We run packing halls for food and parcel customers, and lifting cartons onto pallets is the job we can't staff. I want a collaborative palletizing robot cell that stands at the end of a line and fills two pallets in turn, so someone can swap a full one while the other is being stacked. We'd put about 200 a year into our own halls and look after them ourselves. Our fitters should be able to change a failed drive on site with ordinary tools.

The arm has to be rated for 20 kg at its end, gripper included. Our closed, flat-topped cartons go up to 15 kg, from 400 x 300 to 600 x 400 mm and 125 to 350 mm high. They arrive behind the cell on a belt 700 mm above the floor, long side leading. Pallets are 1,200 mm square and 175 mm high, and we stack to 2.2 m including the pallet. Six cartons a minute is enough. The gap between the two pallets can't be more than 900 mm and the cell can't be longer than 2 m. Keep it under 500 kg, because that's what our stacker lifts.

Each place has a single-phase 220 V, 16 A socket and air at 6 bar. There's cardboard dust everywhere and people walk right past, so no loose cables or hoses on the arm. A power cut or emergency stop must not drop the arm or a carton. One person must be able to free a colleague without any power, as ISO 10218-1 asks, and no gap between moving parts near hand height should trap a finger.

# The design

**1. The far corner of a 2.2 m stack sets the arm and the lift**

- The pallets start 425 mm from the column's axis. The farthest 400 x 300 carton then has its centre 1,551 mm out.
- Upper arm and forearm are 870 and 785 mm between axes. With the tool pointing down, the wrist axis must get 1,409 mm out from the shoulder.
- The cups' lips hang 455 mm below that axis. From a 125 mm carton on the bare pallet to the top of the stack, the wrist travels from 755 to 2,655 mm above the floor: 1,900 mm.
- A fixed pedestal is simpler, but covers only 2 x √(1,655² - 1,409²) = 1,736 mm, with the arm straight at both ends. Longer links would load shoulder and elbow more.
- So the arm stands on a lifting column with 600 mm between its switches. The shoulder works from 1,573 to 2,173 mm.

**2. Everything stands in the gap between the pallets**

A separate control cabinet would take floor and put cables across it. Instead, a cabinet 400 mm wide and 1,590 mm long surrounds the column, with its gear on a lengthwise plate. The base is 750 mm wide, and a 50 mm guide on each side makes the gap 850 mm. The turning shoulder's cap reaches 383 mm from the column's axis, so a 30 mm guide would let it pass a tall stack at 22 mm, where a finger needs 25 and full cartons bulge. With 50 mm it passes at 42. The price is access: the doors are 647 mm wide and a stack stands 225 mm away, so that side's stack must go before they open fully.

**3. A screw carries the column**

- Column, arm and load come to about 170 kg, or 1,670 N. A 4 N m servo on a 10 mm lead gives 4 x 2π / 0.010 x 0.9 = 2,260 N.
- A belt would be lighter, but one break drops the arm. I take a 25 x 10 ball screw and a braked servo.
- Two size 25 rails stand 250 mm apart, with blocks 280 mm apart in height. The weight hangs 165 mm in front of the screw, so the blocks bear most with the arm stretched toward the front: about (720 + 1,670 x 0.165) / 0.28 / 2 = 1.8 kN each.
- The mast is screwed and dowelled from finished plates, so no weld pulls the rail seats out of line. The column is welded first and its block and nut seats are milled afterwards.

**4. Six joints in three sizes**

All joints share one layout: frameless motor, strain wave reducer, crossed roller bearing, brake and two encoder channels round a hollow tube. Geared motors beside the joints would leave cables outside.

| Joint | Needed, tool down, arm level | Rated / peak |
|---|---|---|
| J2 | 20 kg at 1.785 m + 37 kg of arm at 1.02 m: 720 N m | 800 / 1,147 |
| J3 | 28.4 kg m: 279 N m | 384 / 600 |
| J4 | 20 kg at 0.13 m, plus wrists: 32 N m | 64 / 113 |

J1's axis is upright, so no weight turns it. Its light brake slips at 2 x 160 = 320 N m, so a person can push the arm round with about 270 N at 1.2 m.

**5. Links that keep their temper**

The upper arm is a 130 x 8 mm tube and the forearm 75 x 4 mm, both 6061-T6. Welding would soften them, so turned ends are bonded in over laps of 80 and 60 mm, backed by grooved pins. If the elbow's brake slips at 5 x 160 = 800 N m, the forearm's lap sees 800,000 / (π x 33.3² x 60) = 3.8 MPa. Housings and elbow are A356 castings, and the joint caps are ABS.

**6. Twelve cups must hold the smallest carton**

- Clamps need room beside a carton, which a full layer doesn't leave. Suction needs only the top.
- The gripper weighs about 3 kg, which leaves 17 kg. It has two rows of eight cups at 62 mm pitch. On a 400 mm carton the end cups hang over the edge, so I count twelve.
- At 0.6 bar a 30 mm lip, counted at 29 mm, holds 39.6 N, and twelve hold 476 N. Level travel at 1.2 m/s² and a friction of 0.5 asks 17 x (9.81 + 2.4) = 208 N: a factor of 2.3. A 28 mm lip gives 1.99, just short of two.
- Self-closing valves shut cups that find no carton.

**7. Stopping, losing power and freeing a person**

- On a stop or a mains failure the controller brakes all axes first. Delayed contacts then cut power and the brakes close, while the vacuum stays on as long as the hall's air lasts.
- An 8 F buffer gives ½ x 8 x (48² - 40²) = 2.8 kJ. I estimate that a stop takes 1.8 kJ at most.
- A selector and a hold-to-run button on the rear slope open one brake at a time from a battery.
- The turning shoulder clears the column's lid by 27 mm, where ISO 13854 asks 25 for a finger.

**8. Cables and air stay inside**

Harness and a 6 mm air tube climb in a hanging loop and run through all six joints. Each harness length unplugs under a cap held by three screws. The air tube parts at three unions, and current, bus and air part at the tool flange. A foam gasket under each cap and pile strips round doors and column keep dust out.

**9. Making 200 a year**

- Frame, mast and column: S235 plate and hollow section, laser-cut or sawn. Frame and column are welded.
- Cabinet: 1.5 mm stainless sheet, laser-cut and folded, which needs no tooling of its own.
- Housings and elbow: seven sand castings a cell, each round one core, with milled seats. Dies for four shapes don't suit 200 to 600 of each a year.
- Caps: injection-moulded, with 1° of draft and 2.5 mm walls.
- Hubs, flanges, shafts and link ends: turned, then drilled.
- Gripper: laser-cut plate and sawn thick-walled tube.
- Bought: motors, reducers, bearings, brakes, encoders, rails, screw, servo, switchgear, ejector and cups.

**10. Assembly and repair**

1. Weld and coat the frame; fit feet and floor brackets.
2. Screw the mast together with screw and servo; bolt it down; add rails and blocks.
3. Fit the column and its sleeve, then the plate with the electrical gear.
4. Lower the cabinet over the column.
5. Build each joint on the bench. Bolt J1 into the column, then add J2, upper arm, J3, elbow, forearm and wrists.
6. Plug in the harness, close the caps, fit the gripper, level and anchor.

J2 to J6 come out as modules: support the arm, pull back the rubber bands, undo the radial screws on both sides, and part leads and air tube. J1 comes out with its base, on eight M10 screws, once the rest of the arm and the column's lid are off. The lift servo comes out to the rear while the column rests on its buffers.

**11. Check against the brief**

| Target | Verdict |
|---|---|
| 20 kg at the arm's end | Met on joint torque with the tool pointing down: J2 holds 720 of its rated 800 N m; lifting at 1.2 m/s² takes about 810 for a moment, within its peak of 1,147 |
| 15 kg cartons, 400 x 300 to 600 x 400 mm | Met by calculation for 17 kg; vacuum on real board to be tested |
| 2.2 m stack, 125 mm cartons | Met on reach: at the far carton the lips go from 249 to 2,587 mm |
| Belt 700 mm high, behind the cell | Met on reach, with the pick 1,200 mm behind the column's axis: with the column down, the wrist is then at most √(1,053² + 293²) = 1,093 mm from the shoulder, of 1,655 |
| Six a minute | To be tested; I estimate 8 to 9 s for a far carton |
| Pallet gap 900 mm | Met, 850 mm |
| Two pallets in turn | Provided for, each with its own stop and sensor; a swap beside the moving arm hangs on the contact forces below |
| Length 2 m | Met, 1,750 mm over the floor brackets |
| 500 kg | Estimated at 493 kg (column and arm 150, frame 138, mast 110, cabinet, gear and gripper 95), which leaves only 7; to be weighed. If it comes out over, the deck must go from 6 to 5 mm, which saves 9 kg |
| 220 V, 16 A; 6 bar | Current met at the rated load, 3,000 / 220 = 13.6 A; short peaks with arm and lift together, and the pressure left at the ejector, to be tested |
| Drive changed on site | Joints come off as modules with hex keys; time to be tested |
| No loose lines on the arm; dust | Lines met up to the gripper, where short air tubes and a cable show under the plate and need clips, not yet in the model; sealing to be tested |
| Stop and power cut | Provided for; to be tested with a full carton. A power cut stops the compressor too, so how long the stored air feeds the ejector's 280 l/min has to be worked out |
| Release without power | Provided for; to be tested |
| Finger gap | Met as drawn over the column's lid, 27 mm and 27 - 1.65 = 25.35 over its screw heads (height tolerances still to be worked out), and at the shoulder's cap, which passes a tall stack at 425 - 383 = 42 mm. A finger needs 25, which leaves 17 for cartons that bulge. Between gripper plate and forearm it depends on how far the hand runs on in a stop, which is still to be measured |
| People walking past | Contact forces to be measured, also on a hand between the shoulder and a tall stack; the rear has a socket for a guard. Not met at full speed: by ISO/TS 15066, 20 kg at 1.2 m/s, even without the arm's own mass, strikes a 40 kg chest with 1.2 x √(13.3 x 25,000) = 690 N, where 280 are allowed. A scanner on that socket, which the model lacks, must slow the arm near people; what this leaves of six a minute is to be calculated |

Weak spots left to the controller:

- A 17 kg carton held out level puts about 115 N m on J5, over its 113 N m peak. Cartons must hang, so while the cups hold one, the controller's safety monitor stops the robot when the tool leans more than 3° from upright. There the cups need 17 x (9.81 + 2 x (0.51 + 1.2)) = 225 N, which leaves a factor of 2.1. J4, which already bears 32 N m with the tool down, gets 32 + 115 x 0.052 = 38 N m, and J5 gets 6. Level travel adds 14 to each, within the rated 64.
- The arm has no hard stops. Only the controller keeps the gripper plate off the forearm when J4 folds the hand back. That gap closes from wide open, so the safety monitor works it out from the angles of J4 to J6 and starts a stop early enough to leave 120 mm free, as ISO 13854 asks for a person's arm. How far the hand runs on in a stop has to be measured before release.
- At 0.4 bar and a lean of 3°, twelve cups carry only about 12 kg with a factor of two, so the controller weighs each carton and sets it back if the vacuum is too low.

design.py (build123d, millimetres) builds the pieces and their assembly, and ends with product, the parts list, where each made piece names the folder of its shop programs. Its other words: bodies: what moves as one, the first standing still; joins: how the copies of a body hold; joints: a tree, each at 0 in the pose drawn; stops: copies that meet at the end of a range; couples: gears, screws, belts and cables; cables: drawn only; order: each copy with the way it comes from, and how far; show: about six seconds of the product at work; prop: only held or worked on; yearly: how many are made in a year; spec: the ratings, loads, sizes and flows of such a product; drives: what moves each axis; tools: tool points with their payload. Part 1 of 5:

FILE: design.py
"""Collaborative palletizing cell: a six-axis arm for 20 kg on a lifting column, between two pallets."""

from collections import defaultdict
from dataclasses import dataclass, replace
from math import acos, asin, atan2, ceil, copysign, cos, degrees, hypot, radians, sin, sqrt, tan
from typing import NamedTuple

from build123d import *


# ---- Arm: the column's axis is the z axis
SHOULDER_HEIGHT = 1768
UPPER_ARM, FOREARM, FLANGE_DROP = 870, 785, 135
TRAVEL = 170  # of each joint, to either side of its zero
J1_ZERO = 90  # the arm points to the rear, over the infeed
POSE = {"J1": -56, "J2": 21.2, "J3": 123.8, "J4": -55, "J5": 90, "J6": 17}

SEAM_ANGLE = 22  # between a housing and its cap
CAP_WALL, CAP_DRAFT, CAP_BOSS, CAP_FLOOR = 2.5, 1, 6.4, 2.5
CAP_DISH = (5, 0.5)  # the round recess in a cap's face: inside the screws by, deep
GASKET, GASKET_GAP = 3, 2  # closed-cell foam, squeezed by a third
BAND = 2.5
RUNNING_GAP = 1  # between a retainer and the next link
HUB_SETBACK, FLANGE_PILOT, NIP = 2.2, 2, 0.2  # flange and retainer clamp the bearing before they meet hub and housing
GEAR_PILOT = 2.5  # so deep the hub centres the flexspline, and the rotor shaft the wave generator
CLAMP_RELIEF, CLAMP_ROUND = 1.5, 0.8  # a clamp ring bears on the flexspline's boss alone: so high its rim stands over the diaphragm, and the radius of its edge
INNER_SEAL, SEAL_LAND = (2, 3), 0.1  # the lip seal in the rotor shaft: section, width; the cable tube is ground so much under its size
SHIM = 0.5  # behind the rotor's rear bearing, picked for 0.02 of end float: each bearing takes the wave generator's thrust one way
TUBE_STUB, END_BUSH, CLAMP_BUSH = 3, 2, 5  # each end of a cable tube wears a rubber bush
CARRIER_PILOT, ROTOR_BEARING_WIDTH = 2, 7
ENCODER_RING, ENCODER_GAP, ENCODER_BEARING, SET_SCREW = 4.5, 0.5, (14, 4), (3, 4)  # the bearing: outside less bore, width
ENCODER_HEAD = ENCODER_RING + ENCODER_GAP + ENCODER_BEARING[1]
SLIP, BOND, SEAT, SPIGOT = 0.05, 0.06, 0.02, 0.1  # play of a pilot, of a bonded seat, of a seat that centres the reducer (H7/h6), and in a socket
PRESS = 0.02  # interference of a fixed ball bearing in its seat, and play of a floating one; a journal has half of that
BOARD, POST_STUD, POST_THREAD = 1.6, 6, 6.5
LEAD_ANGLE = -25  # where the motor's leads leave its barrel
STACK_SOCKET = 4.3  # under a power board; the logic board's stacking header fills the rest of the gap, and its pins reach 3 into it
HEAT_BRIDGE = dict(x=(-34, 12), y=(-58, -46, -20), shelf=5, screws=((-12, -51.5), (5, -51.5)), grip=33)  # y: back, front of the leg, edge of the shelf
GAP_PAD, GAP_PAD_FITTED = (46, 33, 1.5), 1.2


class Bolting(NamedTuple):
    count: int
    circle: float
    m: float
    length: float


@dataclass(frozen=True)
class JointSize:
    """A joint module about its own z axis: output toward -z, cap toward +z, branch along +x."""

    name: str
    radius: float
    wall: float
    front: float  # from the branch's axis to the output end
    top: float  # ... to the cap's top
    seam: float  # ... to the cap's seam, on the joint's axis
    neck: float  # from the joint's axis to the rim of the branch
    rim: float
    socket: float
    stretch: float  # by which a band is smaller than its rim
    cap_round: float
    retainer: float
    # All that follows is inside
    roller: tuple  # crossed roller bearing: bore, outside, width
    land: float  # of the shoulders that clamp it
    hub_shoulder: float
    dish: float
    flange_bore: float
    reducer: int  # catalogue size
    ratio: int
    spline: tuple  # circular spline: outside, width
    cup: tuple  # flexspline: outside, length up to the circular spline, boss, boss thickness
    cup_bore: float
    clamp_ring: float  # its thickness
    web: float
    stator: tuple  # outside, bore, stack, end winding
    motor_barrel: float
    carrier: float
    shaft: tuple  # front journal, rotor seat, rear journal, tail, across the flats, bore
    rotor_bearings: tuple  # catalogue number and outside, front and rear
    tube: tuple  # outside, wall
    tube_seat: float  # its turned ends
    dowel: int  # two carry the torque from hub to flange
    brake: tuple  # outside, height, disc
    posts: tuple  # under the logic board, between the boards, under the cap
    boards: str
    lead: float  # diameter of a phase lead
    harness: float  # ... of the cable with 48 V and the bus
    rim_screws: Bolting
    retainer_screws: Bolting
    flange_screws: Bolting
    cup_screws: Bolting
    spline_screws: Bolting
    wave_screws: Bolting
    carrier_screws: Bolting
    brake_screws: Bolting

    face = property(lambda j: j.neck + j.rim)
    nose = property(lambda j: j.front + j.retainer + RUNNING_GAP)
    rim_d = property(lambda j: 2 * (j.radius - BAND))
    band_bore = property(lambda j: j.rim_d - j.stretch)
    journals = property(lambda j: (j.shaft[0] + PRESS / 2, j.shaft[2] + PRESS / 2))
    hub_front = property(lambda j: -j.front + HUB_SETBACK)
    hub_back = property(lambda j: -j.front + j.roller[2] + j.hub_shoulder)
    cup_floor = property(lambda j: j.hub_back + j.cup[3])
    spline_front = property(lambda j: j.hub_back + j.cup[1])
    web_front = property(lambda j: j.spline_front + j.spline[1])
    web_back = property(lambda j: j.web_front + j.web)
    stack_front = property(lambda j: j.web_back + 1 + j.stator[3])
    stack_back = property(lambda j: j.stack_front + j.stator[2])
    barrel_top = property(lambda j: j.stack_back + j.stator[3] + 3)
    carrier_front = property(lambda j: j.barrel_top - CARRIER_PILOT)
    carrier_top = property(lambda j: j.barrel_top + j.carrier)
    tail_start = property(lambda j: j.carrier_front + ROTOR_BEARING_WIDTH)
    brake_top = property(lambda j: j.carrier_top + j.brake[1])
    wave_back = property(lambda j: j.web_front - 1)
    shaft_front = property(lambda j: j.wave_back - GEAR_PILOT)
    shaft_end = property(lambda j: j.brake_top + ENCODER_RING)
    encoder_web = property(lambda j: j.shaft_end + ENCODER_GAP)
    tube_land = property(lambda j: j.tube[0] - SEAL_LAND)
    seal_seat = property(lambda j: j.tube[0] + 2 * INNER_SEAL[0])
    tube_front = property(lambda j: j.hub_front - TUBE_STUB)
    tube_end = property(lambda j: j.brake_top + ENCODER_HEAD + ENCODER_GAP + ENCODER_RING)
    logic_z = property(lambda j: j.carrier_top + j.posts[0])
    power_z = property(lambda j: j.logic_z + BOARD + j.posts[1])
    boss_z = property(lambda j: j.power_z + BOARD + j.posts[2])


LARGE = JointSize(
    "L", radius=92, wall=6, front=135, top=120, seam=59, neck=94, rim=16, socket=166, stretch=3, cap_round=7, retainer=8,
    roller=(130, 160, 15), land=4, hub_shoulder=5, dish=128, flange_bore=80, reducer=45, ratio=160, spline=(155, 19), cup=(112, 38, 72, 6), cup_bore=36, clamp_ring=5, web=25,
    stator=(130, 78, 38, 9), motor_barrel=150, carrier=10, shaft=(50, 48, 45, 43, 40, 31), rotor_bearings=((6810, 65), (6809, 58)), tube=(30, 2), tube_seat=29, dowel=12,
    brake=(90, 25, 72), posts=(45, 12, 12), boards="large", lead=2.8, harness=8,
    rim_screws=Bolting(12, 0, 6, 16), retainer_screws=Bolting(12, 170, 5, 20), flange_screws=Bolting(8, 112, 8, 35), cup_screws=Bolting(8, 54, 12, 25),
    spline_screws=Bolting(16, 140, 8, 35), wave_screws=Bolting(4, 42, 4, 25), carrier_screws=Bolting(4, 140, 5, 20), brake_screws=Bolting(3, 80, 4, 40))
MEDIUM = JointSize(
    "M", radius=75, wall=5, front=105, top=105, seam=49, neck=79, rim=16, socket=134, stretch=3, cap_round=6, retainer=6,
    roller=(110, 135, 12), land=4, hub_shoulder=4, dish=102, flange_bore=70, reducer=40, ratio=160, spline=(135, 17), cup=(100, 34, 64, 5.6), cup_bore=32, clamp_ring=4, web=18,
    stator=(96, 58, 26, 7), motor_barrel=114, carrier=8, shaft=(40, 38, 35, 33, 30, 23), rotor_bearings=((6808, 52), (6807, 47)), tube=(22, 1.5), tube_seat=21, dowel=10,
    brake=(80, 20, 62), posts=(35, 12, 12), boards="large", lead=2.2, harness=7,
    rim_screws=Bolting(8, 0, 5, 16), retainer_screws=Bolting(12, 141.5, 3, 12), flange_screws=Bolting(12, 88, 6, 30), cup_screws=Bolting(8, 50, 10, 20),
    spline_screws=Bolting(16, 120, 6, 30), wave_screws=Bolting(4, 33, 4, 25), carrier_screws=Bolting(4, 105, 4, 16), brake_screws=Bolting(3, 70, 4, 35))
SMALL = JointSize(
    "S", radius=49, wall=4.5, front=62, top=80, seam=50, neck=52, rim=11, socket=84, stretch=2, cap_round=4, retainer=4,
    roller=(60, 76, 8), land=2.5, hub_shoulder=3, dish=58, flange_bore=36, reducer=20, ratio=120, spline=(70, 7.5), cup=(49, 21.5, 32, 3), cup_bore=17, clamp_ring=4, web=11,
    stator=(60, 38, 15, 3.5), motor_barrel=74, carrier=7, shaft=(30, 28, 25, 23, 21, 16), rotor_bearings=((6806, 42), (6805, 37)), tube=(15, 1.2), tube_seat=14.5, dowel=6,
    brake=(54, 15, 39), posts=(30, 8, 8), boards="small", lead=1.5, harness=5,
    rim_screws=Bolting(6, 0, 4, 12), retainer_screws=Bolting(6, 87, 3, 10), flange_screws=Bolting(8, 48, 4, 20), cup_screws=Bolting(8, 24, 5, 14),
    spline_screws=Bolting(16, 62, 3, 14), wave_screws=Bolting(4, 24.5, 3, 12), carrier_screws=Bolting(4, 67, 3, 12), brake_screws=Bolting(3, 46, 3, 30))
SIZES = (LARGE, MEDIUM, SMALL)
ROOT = replace(SMALL, name="E", rim=18, socket=80, rim_screws=Bolting(12, 0, 5, 16))  # the forearm's socket in the elbow, for 600 N m

# Drive boards: outside, cable hole, flat on the branch's side, circle of the posts
BOARDS = {"large": (116, 36, 38, 104), "small": (78, 22, 26, 66)}
# Their plugs, on the board as turned by "turn": the places (y) of those at the edge, the mouth of the one beside the cable hole (x, y), the foot of its tie (radius, angle) and how deep the
# tie's ring hangs in the hole, the height of the cables over the board, and pitch and depth of the motor's contacts. In the wrists they face the side where the housing's wall lies below the board
PLUGS = {"large": dict(turn=0, link=11, motor=-29.5, through=(-30, 4.5), tie=(21.5, 55), drop=5, height=5.5, pitch=5.7, depth=13),
         "small": dict(turn=-90, link=3.5, motor=-13, through=(-22.5, -3.2), tie=(13.6, -37), drop=2.5, height=3.7, pitch=3, depth=6)}
MICRO_FIT = dict(pitch=3, height=3.7, deep=6, proud=8, core=1.4)  # its contacts, their middle over the board, how far the mated plug goes into its socket and stands out of it, and its cores
XT60 = dict(pitch=7.2, height=4.2, deep=12, proud=16, core=3.2, aside=17.5)  # the same; it lies so far from the Micro-Fit
SIGNAL_PLUGS = {"large": dict(brake=33.5, encoder=-11), "small": dict(brake=19, encoder=14)}  # along the flat (y)
AIR_TUBE, MAINS_CORD = 6, 10

# Link tubes (outside, wall) and their flared ends (collar, length up to the tube, bore under the screws)
UPPER_TUBE, FORE_TUBE = (130, 8), (75, 4)
FLARES = {"L": (18, 60, 140), "M": (5, 56, 108), "S": (2, 46, 64), "E": (2, 42, 60)}
LAPS = {UPPER_TUBE: (80, 5), FORE_TUBE: (60, 6)}  # a flare's pilot, which is bonded into the tube: length, wall
BOND_LINE, LINK_PIN = 0.2, (6, 12)  # two pins in line on the neutral axis of each lap clock it and back up the bond; they lie on the links' far side
ELBOW_BALL, ELBOW_WALL, ELBOW_SIDE, ELBOW_NECK = 75, 5, 56, 92
ARM_BASE, ARM_BASE_T, BASE_ROUND, BASE_BOLT, BASE_DOWEL, BASE_HOLE = 202, 25, 8, (92, 78), 60, 80
HOSE_BRACKET = dict(level=-52, reach=80, width=30, drop=36, t=4, screws=(19, 29))

# ---- Gripper
TOOL_RECESS, TOOL_CIRCLE, TOOL_DOWEL = 50, 80, 8  # ISO 9409-1-80-6-M8
TOOL_FLOOR, TOOL_BORE, BUTTON_LEVEL, BUTTON_ANGLE = 18, 68, 34, -60
PORT_ANGLE = BUTTON_ANGLE - 90  # a spare port for a tool's lead, shut by a sunk screw in sealant
TOOL_SOCKET, TOOL_SOCKET_SCREWS, TOOL_PLUG = (30, 48, 4, 14), 39, (14, 9, 14)  # bore, flange, its thickness, height; the plug's nose and its length, and its shank's
PLUG_KEY, NOSE_KEY = (4, 9.5), (2.5, 8.2)  # the plug's keys, in the adapter and in the socket: width, reach from the axis
TOOL_SOCKET_ANGLES = (0, 150)  # of its two screws, so that it goes in one way only
ADAPTER_T, ROD_D, ROD_BORE, ROD_LENGTH, ROD_CIRCLE = 12, 36, 16, 216, 26
ROD_COLLAR, HOLDER_WASHER = (50, 6), 2  # the blend at the rod's foot: across, high
CUP_PITCH, CUP_ROWS, CUPS_A_ROW, CUP_TOP, CUP_LENGTH = 62, 140, 8, 43, 49
CUP_LIP = 30  # the lip flares past the collar, so that the twelve cups on the manifolds carry the rated carton by themselves
NIPPLE, BARB = (8, 6), (12.5, 5)  # across, long; a cup's neck snaps behind the barb
CARRY_ACCELERATION = 1200  # mm/s2: the controller's limit with a carton on the cups, in a stop too
GRIP_PLATE, GRIP_T = (478, 184), 5
MANIFOLD, MANIFOLD_LENGTH, GAUGE_X = (20, 6), 344, -CUP_PITCH  # a plugged port for a vacuum gauge lies on its outer side
SADDLE, SADDLE_SCREWS, SADDLE_X = (42, 25, 12), 31, 124
EJECTOR, EJECTOR_X = (90, 44, 26), 88
PUSH_INS = {6: 6, 10: 10}  # thread and its length

# ---- Base frame
MIDDLE = -186  # the cabinet's middle, from the column's axis
LENGTH, BASE_WIDTH, DECK_TOP, DECK_T = 1590, 750, 220, 6
BEAM = (60, 120, 3)  # width, height, wall
END_PLATE = (132, 8)  # height, thickness
CROSS_BEAMS = (-240, 270)  # the inner two, from the middle
FOOT_X, FOOT_PLATE = 290, (50, 60, 20)
BRACKET_X, BRACKET_WIDTH, BRACKET_T, BRACKET_TOE, BRACKET_SLOTS, BRACKET_SCREW_Z = 337, 66, 6, 72, 30, 182
BRACKET_PAD = (76, 8)  # between bracket and end plate: height, thickness

# ---- Cabinet
WIDTH, ROOF, KNEE, SLOPE, CORNER, SKIN = 400, 1326, 964, 46, 20, 1.5
HOOD_TOP, HOOD_WIDTH, HOOD_FLAT, HOOD_SLOPE = 1427, 230, 108, 52
SILL = 30
DOOR_POST, DOOR_END, DOOR_BOTTOM, DOOR_TOP, DOOR_KNEE, DOOR_CUT = 40, 695, 311, 1238, 945, 270
DOOR_GAP, DOOR_DEPTH = 4, 20
PIVOT, DOOR_TAIL, LUG_T, CATCH_Z = 10, 60, 6, 700  # the pivots lie so deep and so far from the edge that a door opens almost flat
BOLT, BOLT_DEPTH, BOLT_REACH, BOLT_STROKE = 8, 11, 12, 13  # of a door's hidden lock
SWITCH_GAP = 4.5  # a door that is pushed lands on its catch arm 1 before its switch
ROOF_GAP, WIPER = 8, (20, 4)  # round the column; a pile strip under the roof closes it: width, thickness
STIFFENER, STIFFENER_FOOT = (60, 25), (30, 19)  # width, depth; its foot and the screw in it
CONTROL_HOLE, GLAND_HOLE = 22.3, 20.3  # IEC 60947-5-1; M20
SCREEN, SCREEN_GLASS, SCREEN_BODY, SCREEN_UP, SCREEN_BEZEL = (328, 274), (262, 208), (296, 242), 380, 8
CONTROL_ROWS, CONTROL_PITCH = (190, 100), 66  # up the slope
RELEASE_UP = 120  # the brake release lies so far up the rear slope, where one hand reaches it and the other the arm
ISOLATOR_Z, LOUVRE_Z, LOUVRE, FAN, FAN_SCREWS = 828, 346, (176, 170), (120, 38), 105
OUTLET_Z, INLET_Z, AIR_UNIT_Z = 800, 300, 520  # at the rear

# ---- Column and lift
SLEEVE, SLEEVE_T, SLEEVE_LENGTH, SLEEVE_SCREWS = 220, 2, 753, (72, 20)
FINGER_GAP = 27  # from the lid up to the turning shoulder, which leaves the 25 of ISO 13854 over the lid's screws too
LIFT_DOWN, LIFT_UP, OVERRUN, LEAD = 200, 410, 5, 10  # to the buffers; the switches trip by the overrun before them, 600 apart
COLUMN_TUBE, COLUMN_BOTTOM, HEAD_T, CROWN_T, SKIRT_T, LID_SCREW = (180, 5), 520, 20, 6, 10, 55
SKIRT_SHORT, SKIRT_SETBACK = 4, 1.5  # each leg of a skirt ends so far short of the tube's far side; the leg without screws stands so far behind the sleeve
CARRIAGE, CARRIAGE_STOCK, BLOCK_SPAN, RAIL_BLOCK = (310, 370, 18), 2, 280, (48, 84)  # the blocks' seats are milled into the stock after welding
RAIL_X, RAIL_BOTTOM, RAIL_LENGTH, RAIL_PITCH, BLOCK_HEIGHT = 125, 295, 1020, 60, 40  # size 25 profile rail
MAST_FOOT, MAST_FOOT_Y, MAST_BOLT_X, MAST_BOLTS_Y = (360, 300, 16), 270, 160, (150, 230, 310, 390)
CHEEK_T, CHEEK_DEPTH, CHEEK_SCREWS_Y, LEDGE = 25, (260, 100), (168, 208, 348, 388), (2, 3)  # a rail is set against the ledge: width, height
WEB_T, WEB_SCREWS_X = 6, (-80, -40, 40, 80)
SCREW_Y, SHELF_T, SHELF_Y, SHELF_SCREWS_Y = 165, 20, (118, 220), (172, 197)
SHELF_DOWELS_Y, SHELF_DOWEL = (158, 211), (6, 35, 10)  # across, long, deep in the shelf
MOTOR_SHELF_Z, BEARING_SHELF_Z, NUT_Z, NUT_BRACKET = 436, 522, 802, (170, 88, 24)
BUFFER, BUFFER_X = (40, 60), 62  # a pair gives 2100 N/mm, and stops a runaway in 6 at the top and 9 at the bottom
LIFT_SWITCH, LIFT_SWITCH_SCREWS = (14, 60, 14), 20
PLATE_X, PLATE_Y, PLATE_TOP, PLATE_T, PLATE_FLANGE = -73, (-780, -230), 1050, 5, 78  # the back plate
PLATE_FOOT, PLATE_RELIEF = 46, 10  # each of its three feet reaches so far, and ends so far from the next bend
PLATE_SCREW_OUT, PLATE_END_SCREWS = 26, (35, 65)  # its screws stand so far outside it, and those of the end feet so far from the web
IO_BOARD, IO_POSTS, IO_AT = (160, 100), (150, 90), (-630, 930)
IO_PLUG_ROW, IO_PLUG_PITCH, IO_SELECTOR = 41, 19, (-71, 26)  # seven plugs along each long edge, and the release selector's
DIN_RAIL, DIN_AT = 490, (-515, 700)  # EN 60715, 35 x 7.5
CHAIN_X, CHAIN_FIXED_Z = -30, 680

# ---- What the cell works on
PALLET, CARTON = (1200, 175), (400, 300, 327)
PALLET_Y, PALLET_GUIDE, PALLET_GUIDE_Z, PALLET_STOP = -81, (50, 2, 1080), 125, 270  # the guide: side, which keeps a tall stack a finger clear of the turning shoulder, wall, length; the stop's reach
PALLETS = [((side * (BASE_WIDTH / 2 + PALLET_GUIDE[0] + PALLET[0] / 2), PALLET_Y), layers) for side, layers in ((1, 2), (-1, 1))]  # middle, layers

# ---- Sizes that follow
HALF = LENGTH / 2
BEAM_BOTTOM = DECK_TOP - DECK_T - BEAM[1]
BEAM_LENGTH = LENGTH - 2 * END_PLATE[1]
BETWEEN_BEAMS = BASE_WIDTH - 2 * BEAM[0]
END_BEAM_Y = (BEAM_LENGTH - BEAM[0]) / 2
PAD_Y = (MIDDLE + CROSS_BEAMS[1] + BEAM[0] / 2, MIDDLE + END_BEAM_Y - BEAM[0] / 2)
ROOF_HALF = HALF - (ROOF - KNEE) / tan(radians(SLOPE))
HOOD_FRONT = HALF - (HOOD_TOP - KNEE) / tan(radians(SLOPE))
HOOD_BACK = HOOD_FRONT - HOOD_FLAT - (HOOD_TOP - ROOF) / tan(radians(HOOD_SLOPE))
HEAD_TOP = SHOULDER_HEIGHT - LARGE.nose - LARGE.rim - ARM_BASE_T
SLEEVE_TOP = SHOULDER_HEIGHT - LARGE.radius - FINGER_GAP - SLEEVE_T
HEAD = SLEEVE - 2 * (SLEEVE_T + CROWN_T)
SKIRT_Z = SLEEVE_TOP - SLEEVE_LENGTH + 5
MAST_BOTTOM = DECK_TOP + MAST_FOOT[2]
TOP_SHELF_Z = NUT_Z + NUT_BRACKET[2] + LIFT_UP + BUFFER[1]
BETWEEN_CHEEKS = 2 * RAIL_X - CHEEK_T
CARRIAGE_BACK = COLUMN_TUBE[0] / 2 + CARRIAGE[2]
RAIL_SEAT = CARRIAGE_BACK + BLOCK_HEIGHT

PITCH = {3: 0.5, 4: 0.7, 5: 0.8, 6: 1, 8: 1.25, 10: 1.5, 12: 1.75, 20: 2.5}
TAP_DRILL = {3: 2.5, 4: 3.3, 5: 4.2, 6: 5, 8: 6.8, 10: 8.5, 12: 10.2, 20: 17.5}
CLEARANCE = {3: 3.4, 4: 4.5, 5: 5.5, 6: 6.6, 8: 9, 10: 11, 12: 13.5}
CAP_HEAD = {3: 5.5, 4: 7, 5: 8.5, 6: 10, 8: 13, 10: 16, 12: 18}
HEX_KEY = {3: 2.5, 4: 3, 5: 4, 6: 5, 8: 6, 10: 8, 12: 10}
EYE, TOOTHED, WASHER = 1.5, 1.1, 1.6  # thickness of a ring terminal, of its toothed washer and of an M8 washer
SUNK = 0.3  # a countersunk head lies this far under the surface
UP, DOWN = (0, 0, 1), (0, 0, -1)
BOTTOM = (Align.CENTER, Align.CENTER, Align.MIN)
TOP = (Align.CENTER, Align.CENTER, Align.MAX)


# ================================================================ Features
class Drilling(NamedTuple):
    """A hole from the point at, into the metal."""

    at: tuple
    along: tuple
    d: float
    depth: float
    through: bool = True
    tap: float = 0
    thread: float = 0
    sink: float = 0
    seat: tuple = ()
    reamed: bool = False


def clear(at, along, m, depth, head=None):
    """Clearance for a screw, whose head stands proud, or is "sunk" or "seated"."""
    return Drilling(at, along, CLEARANCE[m], depth, sink=2.24 * m + 2 * SUNK if head == "sunk" else 0, seat=(CAP_HEAD[m] + 1, m + 0.5) if head == "seated" else ())


def tapped(at, along, m, depth):
    return Drilling(at, along, TAP_DRILL[m], depth, tap=m, thread=depth)


def blind(at, along, m, engaged):
    """Tapped for a screw that enters so far."""
    thread = engaged + 1.6 * PITCH[m]
    return Drilling(at, along, TAP_DRILL[m], thread + 2 * PITCH[m], False, m, thread)


def drill(holes):
    tools = []
    for h in holes:
        r, mouth, end = h.d / 2, (h.tap or h.d) / 2, h.depth + 0.6 * h.through
        if h.sink:
            side = [(h.sink / 2 + 1, -1), (mouth, h.sink / 2 - mouth)]
        elif h.seat:
            side = [(h.seat[0] / 2, -0.5), (h.seat[0] / 2, h.seat[1]), (mouth, h.seat[1])]
        else:
            side = [(mouth, -0.5)]
        if h.through:
            side += [(mouth, end), (0, end)]
        else:
            side += [(mouth, h.thread), (r, h.thread)] * bool(h.tap) + [(r, end), (0, end + r / tan(radians(70)))]
        half = Face(Wire.make_polygon([(x, 0, z) for x, z in [(0, side[0][1]), *side]]))
        tools.append(Solid.revolve(half, 360, Axis.Z).moved(Plane(h.at, z_dir=h.along).location))
    add(tools, mode=Mode.SUBTRACT)


def polar(r, angle, z=0):
    return r * cos(radians(angle)), r * sin(radians(angle)), z


def ring_of(count, circle, start=0):
    return [polar(circle / 2, start + 360 * k / count)[:2] for k in range(count)]


def corners(width, height, x=0, y=0):
    return [(x + sx * width / 2, y + sy * height / 2) for sx, sy in ((-1, -1), (1, -1), (1, 1), (-1, 1))]


def mirrored(side):
    """A whole outline from its right half."""
    return [*side, *((-x, y) for x, y in reversed(side))]


def contour(*points):
    """The half section of a turned piece, as (diameter, z); a third number chamfers that corner."""
    out = []
    for before, (d, z, *chamfer_size), after in zip(points[-1:] + points[:-1], points, points[1:] + points[:1]):
        if not chamfer_size:
            out.append((d / 2, z))
        for d1, z1, *_ in (before, after) if chamfer_size else ():
            share = chamfer_size[0] / hypot((d1 - d) / 2, z1 - z)
            out.append((d / 2 + share * (d1 - d) / 2, z + share * (z1 - z)))
    return out


def turned(section, mode=Mode.ADD, at=Plane.XY):
    with BuildSketch(Plane(at.origin, x_dir=at.x_dir, z_dir=-at.y_dir)) as half:
        Polygon(*section, align=None)
    revolve(half.sketch, Axis(at.origin, at.z_dir), mode=mode)


def barrel(d, z0, z1, bore=0, mode=Mode.ADD, at=Plane.XY):
    turned(contour((bore, z0), (d, z0), (d, z1), (bore, z1)), mode, at)


def plate(outline, t, radius=0, at=Plane.XY, mode=Mode.ADD):
    with BuildSketch(at) as flat:
        with BuildLine():
            FilletPolyline(*outline, radius=radius, close=True) if radius else Polyline(*outline, close=True)
        make_face()
    extrude(flat.sketch, t, dir=at.z_dir, mode=mode)


def block(width, height, z0, z1, x=0, y=0, radius=0, mode=Mode.ADD, at=Plane.XY):
    plate(corners(width, height, x, y), z1 - z0, radius, at.offset(z0), mode)


def prism(shape, z0, z1, at=Plane.XY, mode=Mode.ADD):
    """Extrudes a face that is drawn about the origin."""
    extrude([f.moved(at.offset(z0).location) for f in shape.faces()], z1 - z0, dir=at.z_dir, mode=mode)


def hexagon(across):
    with BuildSketch() as flat:
        RegularPolygon(across / 2, 6, major_radius=False)
    return flat.sketch


def rounds(places, d, t, at=Plane.XY):
    """Round holes through a sheet."""
    with BuildSketch(at) as flat:
        with Locations(*places):
            Circle(d / 2)
    extrude(flat.sketch, t, dir=at.z_dir, mode=Mode.SUBTRACT)


def setback(angle, t, r=None):
    """From the outer corner of a fold to where its radius begins."""
    return ((r or t) + t) * tan(radians(abs(angle)) / 2)


def fold(face, a, b, angle, t, r=None):
    """Bends a sheet along its edge a to b, toward its thickness if the angle is positive. Gives the plane of the next panel, which lies left of that edge."""
    a, b = (face.from_local_coords(p) for p in (a, b))
    edge = Plane(a, x_dir=b - a, z_dir=face.z_dir)
    hinge = Axis(a + face.z_dir * (t + (r or t) if angle > 0 else -(r or t)), edge.x_dir * (1 if angle > 0 else -1))
    revolve(Face(Wire.make_polygon([a, b, b + face.z_dir * t, a + face.z_dir * t])), hinge, abs(angle))
    turn = lambda v: v.rotate(Axis((0, 0, 0), hinge.direction), abs(angle))
    return Plane(hinge.position + turn((a + b) / 2 - hinge.position), x_dir=edge.x_dir, z_dir=turn(edge.z_dir))


def lip(face, a, b, angle, depth, t, r=None):
    """A rectangular flange, depth from the outer corner."""
    panel, flat = fold(face, a, b, angle, t, r), depth - setback(angle, t, r)
    plate(corners(hypot(b[0] - a[0], b[1] - a[1]), flat, y=flat / 2), t, at=panel)
    return panel


def box_tube(width, height, wall, length):
    with BuildSketch() as section:
        RectangleRounded(width, height, 2 * wall)
        RectangleRounded(width - 2 * wall, height - 2 * wall, wall, mode=Mode.SUBTRACT)
    extrude(section.sketch, length / 2, both=True)


# ================================================================ Joint modules
def branch(face):
    """The mouth of a socket on the x axis, with z pointing out of it."""
    return Plane((face, 0, 0), x_dir=(0, 0, 1), z_dir=(1, 0, 0))


def seam(j, lift=0):
    return Plane((0, 0, j.seam), x_dir=(cos(radians(SEAM_ANGLE)), 0, sin(radians(SEAM_ANGLE))), z_dir=(-sin(radians(SEAM_ANGLE)), 0, cos(radians(SEAM_ANGLE)))).offset(lift)


def radial(j, d, mouth=Plane.XY):
    """Where the screws of a socket cross the diameter d, and their way in."""
    count = j.rim_screws.count
    places = [(x, y) for x, y in ring_of(count, 1, 180 / count) if j is not LARGE or x > -0.47]  # the large ring lacks the two that the column's lid would hide; the gap clocks the joint
    return [(tuple(mouth.from_local_coords((x * d, y * d, -j.rim / 2))), tuple(mouth.x_dir * -2 * x + mouth.y_dir * -2 * y)) for x, y in places]


def rim_holes(j, mouth=Plane.XY):
    return [clear(at, way, j.rim_screws.m, (j.rim_d - j.socket) / 2, "sunk") for at, way in radial(j, j.rim_d, mouth)]


def socket(j, mouth=Plane.XY):
    """The rim that takes the spigot of a flange or of a flared end."""
    turned(contour((0, -j.rim), (j.rim_d, -j.rim), (j.rim_d, 0), (0, 0)), at=mouth)
    turned(contour((0, -j.rim), (j.socket, -j.rim), (j.socket, -0.5), (j.socket + 1, 0), (0, 0)), Mode.SUBTRACT, mouth)
    drill(rim_holes(j, mouth))


def post_places(boards):
    return ring_of(3, BOARDS[boards][3], 60)


def bolts(b, start=None):
    return ring_of(b.count, b.circle, 180 / b.count if start is None else start)


def housing_bore(j):
    """From the output end: seats of the crossed roller bearing, the circular spline, the rotor's front bearing and the stator."""
    roller_end, bearing, bearing_start, stator = -j.front + j.roller[2], j.rotor_bearings[0][1], j.web_back - ROTOR_BEARING_WIDTH, j.stator[0] + BOND
    return [(j.roller[1] + SEAT, -j.front, roller_end), (j.spline[0] + SEAT, roller_end, j.web_front), (bearing - 4, j.web_front, bearing_start),
            (bearing - PRESS, bearing_start, j.web_back), (j.stator[0] - 3, j.web_back, j.stack_front), (stator, j.stack_front, j.barrel_top)]


def housing_room(j, reach, stock=0):
    """What the sand core leaves hollow round the motor's barrel and in the branch."""
    floor, inside = j.web_back + 2, 2 * (j.radius - j.wall)
    with BuildPart() as room:
        barrel(j.socket - 6, -reach, 0, at=branch(reach))
        turned(contour((0, -j.front), (2 * j.radius, -j.front), (2 * j.radius, floor, 2), (0, floor)), Mode.SUBTRACT)
        turned(contour((0, floor), (inside, floor, 2), (inside, j.top + 40), (0, j.top + 40)))
        turned(contour((0, floor), (j.motor_barrel + 2, floor), (j.motor_barrel, floor + 1), (j.motor_barrel, j.barrel_top + stock), (0, j.barrel_top + stock)), Mode.SUBTRACT)
    return room.part


def lead_exit(j):
    return j.stack_back + j.stator[3] / 2


def bracket_holes(j):
    return [blind((0, -j.radius, HOSE_BRACKET["level"] - z), (0, 1, 0), 4, 6) for z in HOSE_BRACKET["screws"]] if j is LARGE else []


def housing_holes(j):
    r, s, c = j.retainer_screws, j.spline_screws, j.carrier_screws
    return [*(blind((x, y, -j.front), UP, r.m, r.length + SUNK - j.retainer) for x, y in bolts(r)),
            *(blind((x, y, j.web_front), UP, s.m, s.length - j.spline[1]) for x, y in bolts(s)),
            *(blind((x, y, j.barrel_top), DOWN, c.m, c.length - j.carrier) for x, y in bolts(c)),
            Drilling(polar(j.motor_barrel / 2, LEAD_ANGLE, lead_exit(j)), polar(-1, LEAD_ANGLE), ceil(3 * j.lead), (j.motor_barrel - j.stator[0]) / 2), *bracket_holes(j)]


def make_housing(j):
    with BuildPart() as housing:
        barrel(2 * j.radius, -j.front, j.top)
        split(bisect_by=seam(j), keep=Keep.BOTTOM)
        barrel(2 * j.radius - 1, -j.neck, 0, at=branch(j.neck))
        socket(j, branch(j.face))
        add(housing_room(j, j.face), mode=Mode.SUBTRACT)
        for d, z0, z1 in housing_bore(j):
            barrel(d, z0, z1, mode=Mode.SUBTRACT)
        for d, z, way in ((j.roller[1] + SEAT, -j.front, 1), (j.stator[0] + BOND, j.barrel_top, -1)):
            turned(contour((0, z), (d + 1, z), (d, z + way / 2), (0, z + way / 2)), Mode.SUBTRACT)
        drill(housing_holes(j))
    return housing.part


def cap_shape(j, inset=0):
    """The cap's skin, or with an inset its hollow, down to below the seam."""
    low = j.seam - j.radius * tan(radians(SEAM_ANGLE)) - 5
    with BuildPart() as shape:
        turned(contour((0, low), (2 * (j.radius - inset), low), (2 * (j.radius - inset - (j.top - inset - low) * tan(radians(CAP_DRAFT))), j.top - inset), (0, j.top - inset)))
        fillet(shape.edges().filter_by(GeomType.CIRCLE).sort_by(Axis.Z)[-1], j.cap_round - inset)
    return shape.part


def cap_wells(j, hollow):
    """The three screw wells: their outside, or the steps that the mould's pins leave in them."""
    grow, floor = 2 * (j.top - j.boss_z) * tan(radians(CAP_DRAFT)), j.boss_z + CAP_FLOOR
    inside = contour((0, j.boss_z), (CLEARANCE[3], j.boss_z), (CLEARANCE[3], floor), (CAP_BOSS, floor), (CAP_BOSS + grow, j.top), (0, j.top))
    root, roof = CAP_BOSS + 3 + grow, j.top - CAP_WALL
    outside = contour((0, j.boss_z), (CAP_BOSS + 3, j.boss_z), (root, roof), (root + 3, roof), (root + 3, roof + 1), (0, roof + 1))
    with BuildPart() as well:
        turned(inside if hollow else outside)
        if not hollow:
            fillet(min(well.edges().filter_by(GeomType.CIRCLE).filter_by_position(Axis.Z, roof - 0.1, roof + 0.1), key=lambda edge: edge.radius), 1)
    with BuildPart() as wells:
        with Locations(*post_places(j.boards)):
            add(well.part)
    return wells.part


def make_cap(j):
    dish, depth = BOARDS[j.boards][3] - 2 * CAP_DISH[0], CAP_DISH[1]
    with BuildPart() as cap:
        add(cap_shape(j))
        add(cap_shape(j, CAP_WALL), mode=Mode.SUBTRACT)
        split(bisect_by=seam(j, GASKET_GAP), keep=Keep.TOP)
        turned(contour((0, j.top - depth), (dish - 2 * depth, j.top - depth), (dish + 2 * depth, j.top + depth), (0, j.top + depth)), Mode.SUBTRACT)
        add(cap_wells(j, False))
        add(cap_wells(j, True), mode=Mode.SUBTRACT)
    return cap.part


def oval(radius):
    """Four arcs that follow the slanted cut through a cylinder."""
    a, b = radius / cos(radians(SEAM_ANGLE)), radius
    end = (a * a + b * b - (a - b) * hypot(a, b)) / (2 * a)
    side = (a * a + b * b + (a - b) * hypot(a, b)) / (2 * b)
    x, y = (a - end) * side / (side - end), (side - b) * end / (side - end)
    with BuildSketch() as flat:
        with BuildLine():
            for s in (1, -1):
                ThreePointArc((s * x, -y), (s * a, 0), (s * x, y))
                ThreePointArc((-x, s * y), (0, s * b), (x, s * y))
        make_face()
    return flat.sketch


def make_gasket(j):
    with BuildPart() as gasket:
        prism(oval(j.radius - 0.3), 0, GASKET)
        prism(oval(j.radius - j.wall), 0, GASKET, mode=Mode.SUBTRACT)
    return gasket.part


def make_band(j):
    with BuildPart() as band:
        barrel(2 * j.radius, -j.rim, 0, j.band_bore)
    return band.part


def seal_size(j):
    return j.roller[0] + 2 * j.land, j.roller[1] - 2 * j.land


def retainer_section(j):
    z, bore, pad = -j.front - j.retainer, seal_size(j)[1], j.roller[1] - 1.2
    return contour((bore, z, 0.5), (2 * j.radius, z, 0.5), (2 * j.radius, -j.front - NIP), (pad + 2 * NIP, -j.front - NIP), (pad, -j.front), (bore, -j.front))


def retainer_holes(j):
    return [clear((x, y, -j.front - j.retainer), UP, j.retainer_screws.m, j.retainer, "sunk") for x, y in bolts(j.retainer_screws)]


def flange_section(j):
    z, floor, back, neck, pilot = -j.nose - j.rim, dish_floor(j), -j.front + FLANGE_PILOT, seal_size(j)[0], j.roller[0] - SLIP
    return contour((j.dish, z, 0.5), (j.socket - SPIGOT, z, 1), (j.socket - SPIGOT, -j.nose), (neck, -j.nose), (neck, -j.front, 0.5), (pilot, -j.front),
                   (pilot, back, 0.5), (j.flange_bore, back, 0.5), (j.flange_bore, floor, 1), (j.dish, floor))


def dish_floor(j):
    return -j.nose - j.rim + j.flange_screws.m + 1


def dowel_places(j):
    return ring_of(2, j.flange_screws.circle, 180 / j.flange_screws.count)


def flange_holes(j):
    engaged, depth = j.rim_screws.length + SUNK - (j.rim_d - j.socket) / 2, FLANGE_PILOT - j.front - dish_floor(j)
    return [*(clear((x, y, dish_floor(j)), UP, j.flange_screws.m, depth) for x, y in bolts(j.flange_screws, 0)),
            *(Drilling((x, y, dish_floor(j)), UP, j.dowel, depth, reamed=True) for x, y in dowel_places(j)),
            *(blind(at, way, j.rim_screws.m, engaged) for at, way in radial(j, j.socket - SPIGOT, Plane.XY.offset(-j.nose)))]


def hub_section(j):
    shoulder, journal, pilot, end = -j.front + j.roller[2], j.roller[0] - SEAT, j.cup_bore - SEAT, j.hub_back + GEAR_PILOT
    return contour((j.tube_seat, j.hub_front, 0.3), (journal, j.hub_front, 0.5), (journal, shoulder), (seal_size(j)[0], shoulder), (seal_size(j)[0], j.hub_back, 0.5),
                   (pilot, j.hub_back), (pilot, end, 0.3), (j.tube_seat, end))


def hub_holes(j):
    depth = j.hub_back - j.hub_front
    return [*(tapped((x, y, j.hub_back), DOWN, b.m, depth) for b, start in ((j.flange_screws, 0), (j.cup_screws, None)) for x, y in bolts(b, start)),
            *(Drilling((x, y, j.hub_back), DOWN, j.dowel, depth, reamed=True) for x, y in dowel_places(j))]


def shaft_section(j):
    """The inner seal lies in its front end, where the wave generator shuts it in."""
    (front, rear), (size, rotor, _, tail, _, bore), seal_floor = j.journals, j.shaft, j.shaft_front + INNER_SEAL[1] + 0.2
    return contour((bore, seal_floor), (j.seal_seat, seal_floor), (j.seal_seat, j.shaft_front, 0.3), (front, j.shaft_front, 0.5), (front, j.web_back), (size + 3, j.web_back), (size + 3, j.stack_front), (rotor, j.stack_front),
                   (rotor, j.carrier_front), (rear, j.carrier_front), (rear, j.tail_start, 0.5), (tail, j.tail_start), (tail, j.shaft_end, 0.5), (bore, j.shaft_end, 0.3))


def wave_width(j):
    return j.shaft_front - j.spline_front


def shaft_holes(j):
    return [blind((x, y, j.shaft_front), UP, j.wave_screws.m, j.wave_screws.length - wave_width(j)) for x, y in bolts(j.wave_screws)]


def make_rotor_shaft(j):
    with BuildPart() as shaft:
        turned(shaft_section(j))
        for side in (1, -1):  # flats that drive the brake disc
            block(j.shaft[3], 4, j.carrier_top, j.shaft_end, y=side * (j.shaft[4] / 2 + 2), mode=Mode.SUBTRACT)
        drill(shaft_holes(j))
    return shaft.part


def carrier_section(j):
    bearing, pilot = j.rotor_bearings[1][1], j.stator[0] + BOND - SEAT
    return contour((bearing + PRESS, j.carrier_front, 0.3), (pilot, j.carrier_front, 0.5), (pilot, j.barrel_top), (j.motor_barrel, j.barrel_top), (j.motor_barrel, j.carrier_top, 0.5),
                   (bearing - 4, j.carrier_top), (bearing - 4, j.tail_start + SHIM), (bearing + PRESS, j.tail_start + SHIM))


def carrier_holes(j):
    post_depth = j.carrier + CARRIER_PILOT * (BOARDS[j.boards][3] < j.stator[0])
    return [*(clear((x, y, j.carrier_top), DOWN, j.carrier_screws.m, j.carrier) for x, y in bolts(j.carrier_screws)),
            *(tapped((x, y, j.carrier_top), DOWN, j.brake_screws.m, j.carrier + CARRIER_PILOT) for x, y in bolts(j.brake_screws, 0)),
            *(tapped((x, y, j.carrier_top), DOWN, 3, post_depth) for x, y in post_places(j.boards)),
            *(tapped((x, y, j.carrier_top), DOWN, 4, post_depth) for x, y in HEAT_BRIDGE["screws"] if j is not SMALL)]


def turned_piece(section, holes):
    with BuildPart() as piece:
        turned(section)
        drill(holes)
    return piece.part


def make_retainer(j):
    return turned_piece(retainer_section(j), retainer_holes(j))


def make_output_flange(j):
    return turned_piece(flange_section(j), flange_holes(j))


def make_output_hub(j):
    return turned_piece(hub_section(j), hub_holes(j))


def make_carrier(j):
    return turned_piece(carrier_section(j), carrier_holes(j))


def make_sleeve(d, bore, z0, z1, outer=(), inner=()):
    """A plain ring; outer and inner hold the chamfer of its rim and of its bore."""
    with BuildPart() as sleeve:
        turned(contour((bore, z0, *inner), (d, z0, *outer), (d, z1, *outer), (bore, z1, *inner)))
    return sleeve.part

def cable_tube_section(j, stock=0):
    """Pressed into the hub up to its shoulder; its tail slides into the encoder, and a cone there leads the inner seal's lip onto the ground land."""
    (d, wall), front, rear = j.tube, j.tube_seat + 2 * PRESS, j.tube_seat - SEAT
    land, shoulder, tail, end = j.tube_land + stock, j.hub_back + GEAR_PILOT, j.encoder_web - 1, j.tube_end + TUBE_STUB
    return contour((d - 2 * wall, j.tube_front), (front, j.tube_front, 0.4), (front, shoulder), (land, shoulder), (land, tail - 1.5), (rear, tail), (rear, end, 0.4), (d - 2 * wall, end))


def make_cable_tube(j):
    with BuildPart() as tube:
        turned(cable_tube_section(j))
    return tube.part


def clamp_ring_section(j, *edge):
    """Centred on the cable tube. Its foot stays inside the flexspline's boss, and its rim takes the whole of each screw's head."""
    screws, low, high = j.cup_screws, j.cup_floor, j.cup_floor + j.clamp_ring
    bore, foot, rim = j.tube_land + 2 * SPIGOT, j.cup[2] - 0.4, screws.circle + CAP_HEAD[screws.m] + 2
    return contour((bore, low, 0.3), (foot, low, *edge), (foot, low + CLAMP_RELIEF), (rim, low + CLAMP_RELIEF), (rim, high, 0.3), (bore, high, 0.3))


def clamp_ring_holes(j):
    return [clear((x, y, j.cup_floor + j.clamp_ring), DOWN, j.cup_screws.m, j.clamp_ring) for x, y in bolts(j.cup_screws)]


def make_clamp_ring(j):
    with BuildPart() as ring:
        turned(clamp_ring_section(j))
        fillet(ring.faces().sort_by(Axis.Z)[0].outer_wire().edges(), CLAMP_ROUND)
        drill(clamp_ring_holes(j))
    return ring.part


def heat_bridge_height(j):
    return j.power_z - GAP_PAD_FITTED - j.carrier_top


def heat_bridge_holes(j):
    top = heat_bridge_height(j)
    return [Drilling((x, y, top), DOWN, CLEARANCE[4], top, seat=(CAP_HEAD[4] + 1, top - HEAT_BRIDGE["grip"])) for x, y in HEAT_BRIDGE["screws"]]


def make_heat_bridge(j):
    """Stands on the carrier, and leads the 15 W of the power stage to the housing with a rise of about 30 K."""
    (x0, x1), (back, leg, edge), top = HEAT_BRIDGE["x"], HEAT_BRIDGE["y"], heat_bridge_height(j)
    under = top - HEAT_BRIDGE["shelf"]
    with BuildPart() as bridge:
        plate([(back, 0), (leg, 0), (leg, under), (edge, under), (edge, top), (back, top)], x1 - x0, at=Plane.YZ.offset(x0))
        drill(heat_bridge_holes(j))
    return bridge.part


def spacer_section(j):
    """Stands between circular spline and crossed roller bearing where both share one bore."""
    d, bore, z = j.spline[0], j.spline_screws.circle + CAP_HEAD[j.spline_screws.m] + 1, -j.front + j.roller[2]
    return contour((bore, z), (d, z, 0.3), (d, j.spline_front, 0.3), (bore, j.spline_front))


def make_spacer(j):
    with BuildPart() as spacer:
        turned(spacer_section(j))
    return spacer.part


def bus_plugs(boards):
    """Mouth and ways of the two Molex Micro-Fit sockets of the harness; on the large board each lies beside an XT60."""
    flat, plugs = BOARDS[boards][2], PLUGS[boards]
    x, y = plugs["through"]
    return [((flat, plugs["link"] - 17), 6), ((x, y - 9), 8)] if boards == "large" else [((flat, plugs["link"]), 8), ((x, y), 8)]


def plug_pegs(boards):
    """Where the pegs of the Molex Mega-Fit and Micro-Fit sockets enter a power board."""
    flat, plugs = BOARDS[boards][2], PLUGS[boards]
    motor = [(flat - 8.65, plugs["motor"] + y) for y in (plugs["pitch"], -plugs["pitch"])] if boards == "large" else [(flat - 4.65, plugs["motor"])]
    return [*motor, *((x - 4.65, y + side) for (x, y), ways in bus_plugs(boards) for side in ((2.35, -2.35) if ways == 8 else (0,)))]


def tie_place(boards):
    return polar(*PLUGS[boards]["tie"])[:2]


def tie_arm(boards):
    """From the tie's foot to the harness, where this goes down the cable hole."""
    return Vector(0, PLUGS[boards]["through"][1]) - Vector(tie_place(boards))


def make_drive_board(boards, power=False):
    d, hole, flat, _ = BOARDS[boards]
    with BuildPart() as board:
        barrel(d, 0, BOARD, hole)
        block(d, d, 0, BOARD, x=flat + d / 2, mode=Mode.SUBTRACT)
        rounds(post_places(boards), 3.2, BOARD)
        if power:
            rounds([*plug_pegs(boards), tie_place(boards)], 3, BOARD, Plane.XY.rotated((0, 0, PLUGS[boards]["turn"])))
        elif boards == "large":  # a notch for the heat bridge
            block(d, d, 0, BOARD, HEAT_BRIDGE["x"][1] + 2 - d / 2, HEAT_BRIDGE["y"][1] + 1 - d / 2, 2, Mode.SUBTRACT)
    return board.part


# ---- Bought parts of a joint
def raceway(bore, d, width, play=0):
    """Where the rings of a bearing meet; its balls or rollers are drawn as a ridge of the outer one, which runs in the inner one's groove."""
    land, groove = (bore + share * (d - bore) + 10 * play for share in (0.32, 0.16))
    return [(land, 0), (land, 0.35 * width + play), (groove, 0.35 * width + play), (groove, 0.65 * width - play), (land, 0.65 * width - play), (land, width)]


def make_inner_ring(bore, d, width):
    with BuildPart() as ring:
        turned(contour((bore, 0, 0.3), *raceway(bore, d, width), (bore, width, 0.3)))
    return ring.part


def make_outer_ring(bore, d, width):
    with BuildPart() as ring:
        turned(contour((d, width, 0.3), *raceway(bore, d, width, 0.04)[::-1], (d, 0, 0.3)))
    return ring.part


def rotor_bearing(j, rear):
    return j.shaft[2 * rear], j.rotor_bearings[rear][1], ROTOR_BEARING_WIDTH


def make_lip_seal(j):
    bore, d = seal_size(j)
    return make_sleeve(d + 0.3, bore, -j.front - j.retainer + 0.5, -j.front - 0.5)  # the rubber case is pressed into the retainer


def make_inner_seal(j):
    """Turns with the rotor shaft. Its lip faces the reducer and rides on the cable tube, so that no grease reaches encoder and brake."""
    d, lip, front, back = j.seal_seat + 0.2, j.tube_land - 0.2, j.shaft_front + 0.2, j.shaft_front + 0.2 + INNER_SEAL[1]
    with BuildPart() as seal:
        turned(contour((d, front), (d, back, 0.3), (lip + 1.6, back), (lip, front + 0.8), (lip + 1, front + 0.3), (d - 2, back - 0.9), (d - 1.5, back - 0.9), (d - 1.5, front)))
    return seal.part


def make_shim(j):
    d = j.rotor_bearings[1][1]
    return make_sleeve(d - 0.3, d - 5, j.tail_start, j.tail_start + SHIM)


def bush_section(j, length, bore):
    """Is stretched over a tube that ends at z = 0."""
    d, grip = j.tube[0] + 4, round(0.97 * j.tube_seat, 1)
    return contour((grip, -TUBE_STUB), (d, -TUBE_STUB), (d, length, 0.6), (bore, length, *[1] * bool(bore)), (bore, 0), (grip, 0))


def make_end_bush(j):
    """Keeps the cables off the tube's rear edge."""
    with BuildPart() as bush:
        turned(bush_section(j, END_BUSH, j.tube[0] - 2 * j.tube[1] - 0.6))
    return bush.part


def tube_harness(j):
    """The elbow's tube already holds the harness of the wrists."""
    return (j if j is LARGE else SMALL).harness


def tube_ways(j):
    """Where harness and air tube leave a joint's output (y)."""
    return (3.2, -3) if j is SMALL else (-4.5, 4.5)


def make_clamp_bush(j):
    """Grips harness and air tube at the output, so that their twist stays in the cable tube; its slit is left out."""
    with BuildPart() as bush:
        turned(bush_section(j, CLAMP_BUSH, 0))
        for y, d in zip(tube_ways(j), (tube_harness(j), AIR_TUBE)):
            rounds([(0, y)], d, CLAMP_BUSH)
    return bush.part


def make_cable_tie(j):
    """Its barbed foot snaps into the power board across the cable hole from the plugs, and its ring hangs in that hole below their way."""
    bore, reach, drop = tube_harness(j) + 0.3, tie_arm(j.boards).length, PLUGS[j.boards]["drop"]
    leg = reach - bore / 2 - 0.3
    with BuildPart() as tie:
        turned(contour((0, -BOARD - 2), (2, -BOARD - 2), (3.8, -BOARD), (2.9, -BOARD), (2.9, 0), (4.2, 0), (4.2, 1.8), (0, 1.8)))
        plate([(0, 0), (leg - 2, 0), (leg - 2, -drop - 2), (leg, -drop - 2), (leg, 1.5), (0, 1.5)], 2.5, at=Plane.XZ.offset(-1.25))
        barrel(bore + 1.8, -drop - 2.5, -drop, bore, at=Plane.XY.shift_origin((reach, 0, 0)))
    return tie.part


def make_gap_pad():
    with BuildPart() as pad:
        Box(*GAP_PAD, align=(Align.CENTER, Align.MAX, Align.MIN))
    return pad.part


def make_stator(j):
    d, bore, _, winding = j.stator
    with BuildPart() as stator:
        barrel(d, j.stack_front, j.stack_back, bore)
        turned(contour((bore + 6, j.stack_front - winding, 1), (d - 5, j.stack_front - winding, 1), (d - 5, j.stack_back + winding, 1), (bore + 6, j.stack_back + winding, 1)))
    return stator.part


def make_rotor(j):
    return make_sleeve(j.stator[1] - 1, j.shaft[1] + SLIP, j.stack_front, j.stack_back + 1, inner=[0.3])


def spline_holes(j):
    return [clear((x, y, j.spline_front), UP, j.spline_screws.m, j.spline[1]) for x, y in bolts(j.spline_screws)]


def make_circular_spline(j):
    return turned_piece(contour((j.cup[0] + 0.4, j.spline_front), (j.spline[0], j.spline_front, 0.5), (j.spline[0], j.web_front, 0.5), (j.cup[0] + 0.4, j.web_front)), spline_holes(j))


def cup_holes(j):
    return [clear((x, y, j.cup_floor), DOWN, j.cup_screws.m, j.cup[3]) for x, y in bolts(j.cup_screws)]


def make_flexspline(j):
    d, _, boss, t = j.cup
    floor, bore = j.hub_back + t, j.cup_bore
    return turned_piece(contour((bore, j.hub_back, 0.5), (boss, j.hub_back), (boss, floor - 0.8), (d, floor - 0.8, 1), (d, j.wave_back), (d - 1.6, j.wave_back), (d - 1.6, floor, 0.6), (bore, floor)), cup_holes(j))


def wave_holes(j):
    return [clear((x, y, j.spline_front), UP, j.wave_screws.m, wave_width(j)) for x, y in bolts(j.wave_screws)]


def make_wave_generator(j):
    """Its recess sits on the ground front journal of the rotor shaft."""
    d, bore, recess = j.cup[0] - 2, j.shaft[5], j.shaft[0] + SEAT
    return turned_piece(contour((bore, j.spline_front), (d, j.spline_front, 0.5), (d, j.wave_back, 0.5), (recess, j.wave_back, 0.3), (recess, j.shaft_front), (bore, j.shaft_front)), wave_holes(j))


def brake_holes(j, z, depth):
    return [clear((x, y, z), DOWN, j.brake_screws.m, depth) for x, y in bolts(j.brake_screws, 0)]


def make_brake(j):
    d, height, disc = j.brake
    with BuildPart() as brake:
        barrel(d, j.carrier_top, j.brake_top, j.shaft[1] + 2)
        barrel(disc + 1, j.carrier_top + 2.8, j.carrier_top + 6.2, mode=Mode.SUBTRACT)
        drill(brake_holes(j, j.brake_top, height))
    return brake.part


def flatted_bore(j, z0, z1):
    with BuildSketch() as bore:
        Circle((j.shaft[3] + SLIP) / 2)
        Rectangle(j.shaft[3] + 1, j.shaft[4] + SLIP, mode=Mode.INTERSECT)
    prism(bore.sketch, z0, z1, mode=Mode.SUBTRACT)


def make_brake_disc(j):
    with BuildPart() as disc:
        barrel(j.shaft[1], j.carrier_top, j.brake_top)
        barrel(j.brake[2], j.carrier_top + 3, j.carrier_top + 6)
        flatted_bore(j, j.carrier_top, j.brake_top)
    return disc.part


def set_screw_tips(j):
    """Where the set screws of the encoder's rings bear: on a flat of the rotor shaft, and on the cable tube."""
    return (0, j.shaft[4] / 2, j.shaft_end - 2), (0, (j.tube_seat - SEAT) / 2, j.tube_end - 2)


def set_screw_hole(j, tip):
    return Drilling((0, j.brake[2] / 2, tip[2]), (0, -1, 0), SET_SCREW[0], j.brake[2] / 2 - tip[1])


def make_motor_ring(j):
    with BuildPart() as ring:
        barrel(j.brake[2] - 3, j.brake_top, j.shaft_end)
        flatted_bore(j, j.brake_top, j.shaft_end)
        barrel(j.brake[2], j.brake_top, j.brake_top + 0.5, j.shaft[1], Mode.SUBTRACT)
        drill([set_screw_hole(j, set_screw_tips(j)[0])])
    return ring.part


def encoder_raceway(j, play=0):
    """The encoder's own ball bearing sets the output ring's gap, and steadies the cable tube at the joint's slow speed."""
    return [(d, j.encoder_web + z) for d, z in raceway(j.tube_seat, j.tube_seat + ENCODER_BEARING[0], ENCODER_BEARING[1], play)]


def make_read_head(j):
    z = j.brake_top + ENCODER_HEAD
    return turned_piece(contour((j.brake[2], j.brake_top), (j.brake[0], j.brake_top), (j.brake[0], z), *encoder_raceway(j, 0.04)[::-1], (j.brake[2], j.encoder_web)), brake_holes(j, z, ENCODER_HEAD))


def make_output_ring(j):
    d, track, race = j.brake[2] - 3, j.tube_end - ENCODER_RING, encoder_raceway(j)
    return turned_piece(contour((j.tube_seat, j.encoder_web, 0.3), *race[:-1], (race[-1][0], track), (d, track), (d, j.tube_end), (j.tube_seat, j.tube_end)), [set_screw_hole(j, set_screw_tips(j)[1])])


def make_dowel(d=8, length=20):
    with BuildPart() as dowel:
        turned(contour((0, 0), (d, 0, d / 10), (d, length, d / 10), (0, length)))
    return dowel.part


def make_post(length):
    """Hexagon standoff with an M3 stud under it."""
    with BuildPart() as post:
        prism(hexagon(5.5), 0, length)
        barrel(3, -POST_STUD, 0)
        barrel(3, length - POST_THREAD, length, mode=Mode.SUBTRACT)
    return post.part


# ================================================================ Links
def flare_tube(j):
    return FORE_TUBE if j in (SMALL, ROOT) else UPPER_TUBE


def flare_section(j):
    """A link's end: a spigot for the socket, a collar, a cone, and a long pilot in the tube."""
    (collar, length, bore), (d, wall), (lap, lap_wall) = FLARES[j.name], flare_tube(j), LAPS[flare_tube(j)]
    spigot, pilot, z, end = j.socket - SPIGOT, d - 2 * (wall + BOND_LINE), 0.5 - j.rim, length + lap
    cone = {"L": [(2 * j.radius - 8, collar + 6)], "M": [(2 * j.radius - 7, collar + 14), (2 * j.radius - 8, length - 14)]}.get(j.name, [(2 * j.radius - 4, collar + 5)])
    inside = [(pilot - 2 * lap_wall, end, 0.5), (pilot - 2 * lap_wall, length - 6), (bore, collar)]
    return contour((bore, z, 1), (spigot, z, 1), (spigot, 0), (2 * j.radius, 0), (2 * j.radius, collar), *cone, (d + 1, length), (pilot, length), (pilot, end, 1), *inside)


def pin_holes(d, wall, lap, *starts, side=1):
    return [Drilling((side * d / 2, 0, z + k * lap / 4), (-side, 0, 0), LINK_PIN[0], wall) for z in starts for k in (1, 3)]


def flare_holes(j):
    (_, length, bore), (d, wall), (lap, lap_wall) = FLARES[j.name], flare_tube(j), LAPS[flare_tube(j)]
    pins = pin_holes(d - 2 * (wall + BOND_LINE), lap_wall, lap, length, side=-1 if j is SMALL else 1)
    return [*(tapped(at, way, j.rim_screws.m, (j.socket - bore) / 2) for at, way in radial(j, j.socket - SPIGOT)), *pins]


def make_flare(j):
    return turned_piece(flare_section(j), flare_holes(j))


ELBOW_MOUTHS = (Plane.XY.offset(ELBOW_SIDE + MEDIUM.rim), branch(ELBOW_NECK + ROOT.rim))
UPPER_SPAN = UPPER_ARM - LARGE.face - MEDIUM.face
FORE_SPAN = FOREARM - ELBOW_NECK - ROOT.rim - SMALL.face
UPPER_TUBE_LENGTH = UPPER_SPAN - FLARES["L"][1] - FLARES["M"][1]
FORE_TUBE_LENGTH = FORE_SPAN - FLARES["E"][1] - FLARES["S"][1]


def link_tube_holes(size, length):
    return pin_holes(*size, LAPS[size][0], 0, length - LAPS[size][0])


def make_link_tube(size, length):
    with BuildPart() as tube:
        barrel(size[0], 0, length, size[0] - 2 * size[1])
        drill(link_tube_holes(size, length))
    return tube.part


def pear(ball, neck, length):
    """A ball that tapers along x to a neck."""
    lean = atan2(neck, length) + atan2(sqrt(length**2 + neck**2 - ball**2), ball)
    with BuildSketch() as half:
        with BuildLine():
            ThreePointArc((-ball, 0), (-ball * cos(1), ball * sin(1)), (ball * cos(lean), ball * sin(lean)))
            Polyline((ball * cos(lean), ball * sin(lean)), (length, neck), (length, 0), (-ball, 0))
        make_face()
    with BuildPart() as body:
        revolve(half.sketch, Axis.X)
    return body.part


def elbow_skin():
    with BuildPart() as skin:
        add(pear(ELBOW_BALL, SMALL.radius, ELBOW_NECK), rotation=(90, 0, 0))
        split(bisect_by=Plane.XY.offset(ELBOW_SIDE), keep=Keep.BOTTOM)
        barrel(2 * MEDIUM.radius - 1, 0, ELBOW_SIDE)
    return skin.part


def elbow_room(reach):
    with BuildPart() as room:
        add(pear(ELBOW_BALL - ELBOW_WALL, ROOT.socket / 2 - 1, ELBOW_NECK - 5), rotation=(90, 0, 0))
        split(bisect_by=Plane.XY.offset(ELBOW_SIDE - 6), keep=Keep.BOTTOM)
        barrel(MEDIUM.socket - 6, 0, reach)
        barrel(ROOT.socket - 6, ELBOW_BALL / 2 - reach, 0, at=branch(reach))
    return room.part


def make_elbow():
    with BuildPart() as elbow:
        add(elbow_skin())
        for j, mouth in zip((MEDIUM, ROOT), ELBOW_MOUTHS):
            socket(j, mouth)
        add(elbow_room(ELBOW_NECK + ROOT.rim), mode=Mode.SUBTRACT)
    return elbow.part


BASE_BOLTS = [p for a, b in (BASE_BOLT, BASE_BOLT[::-1]) for p in corners(2 * a, 2 * b)]
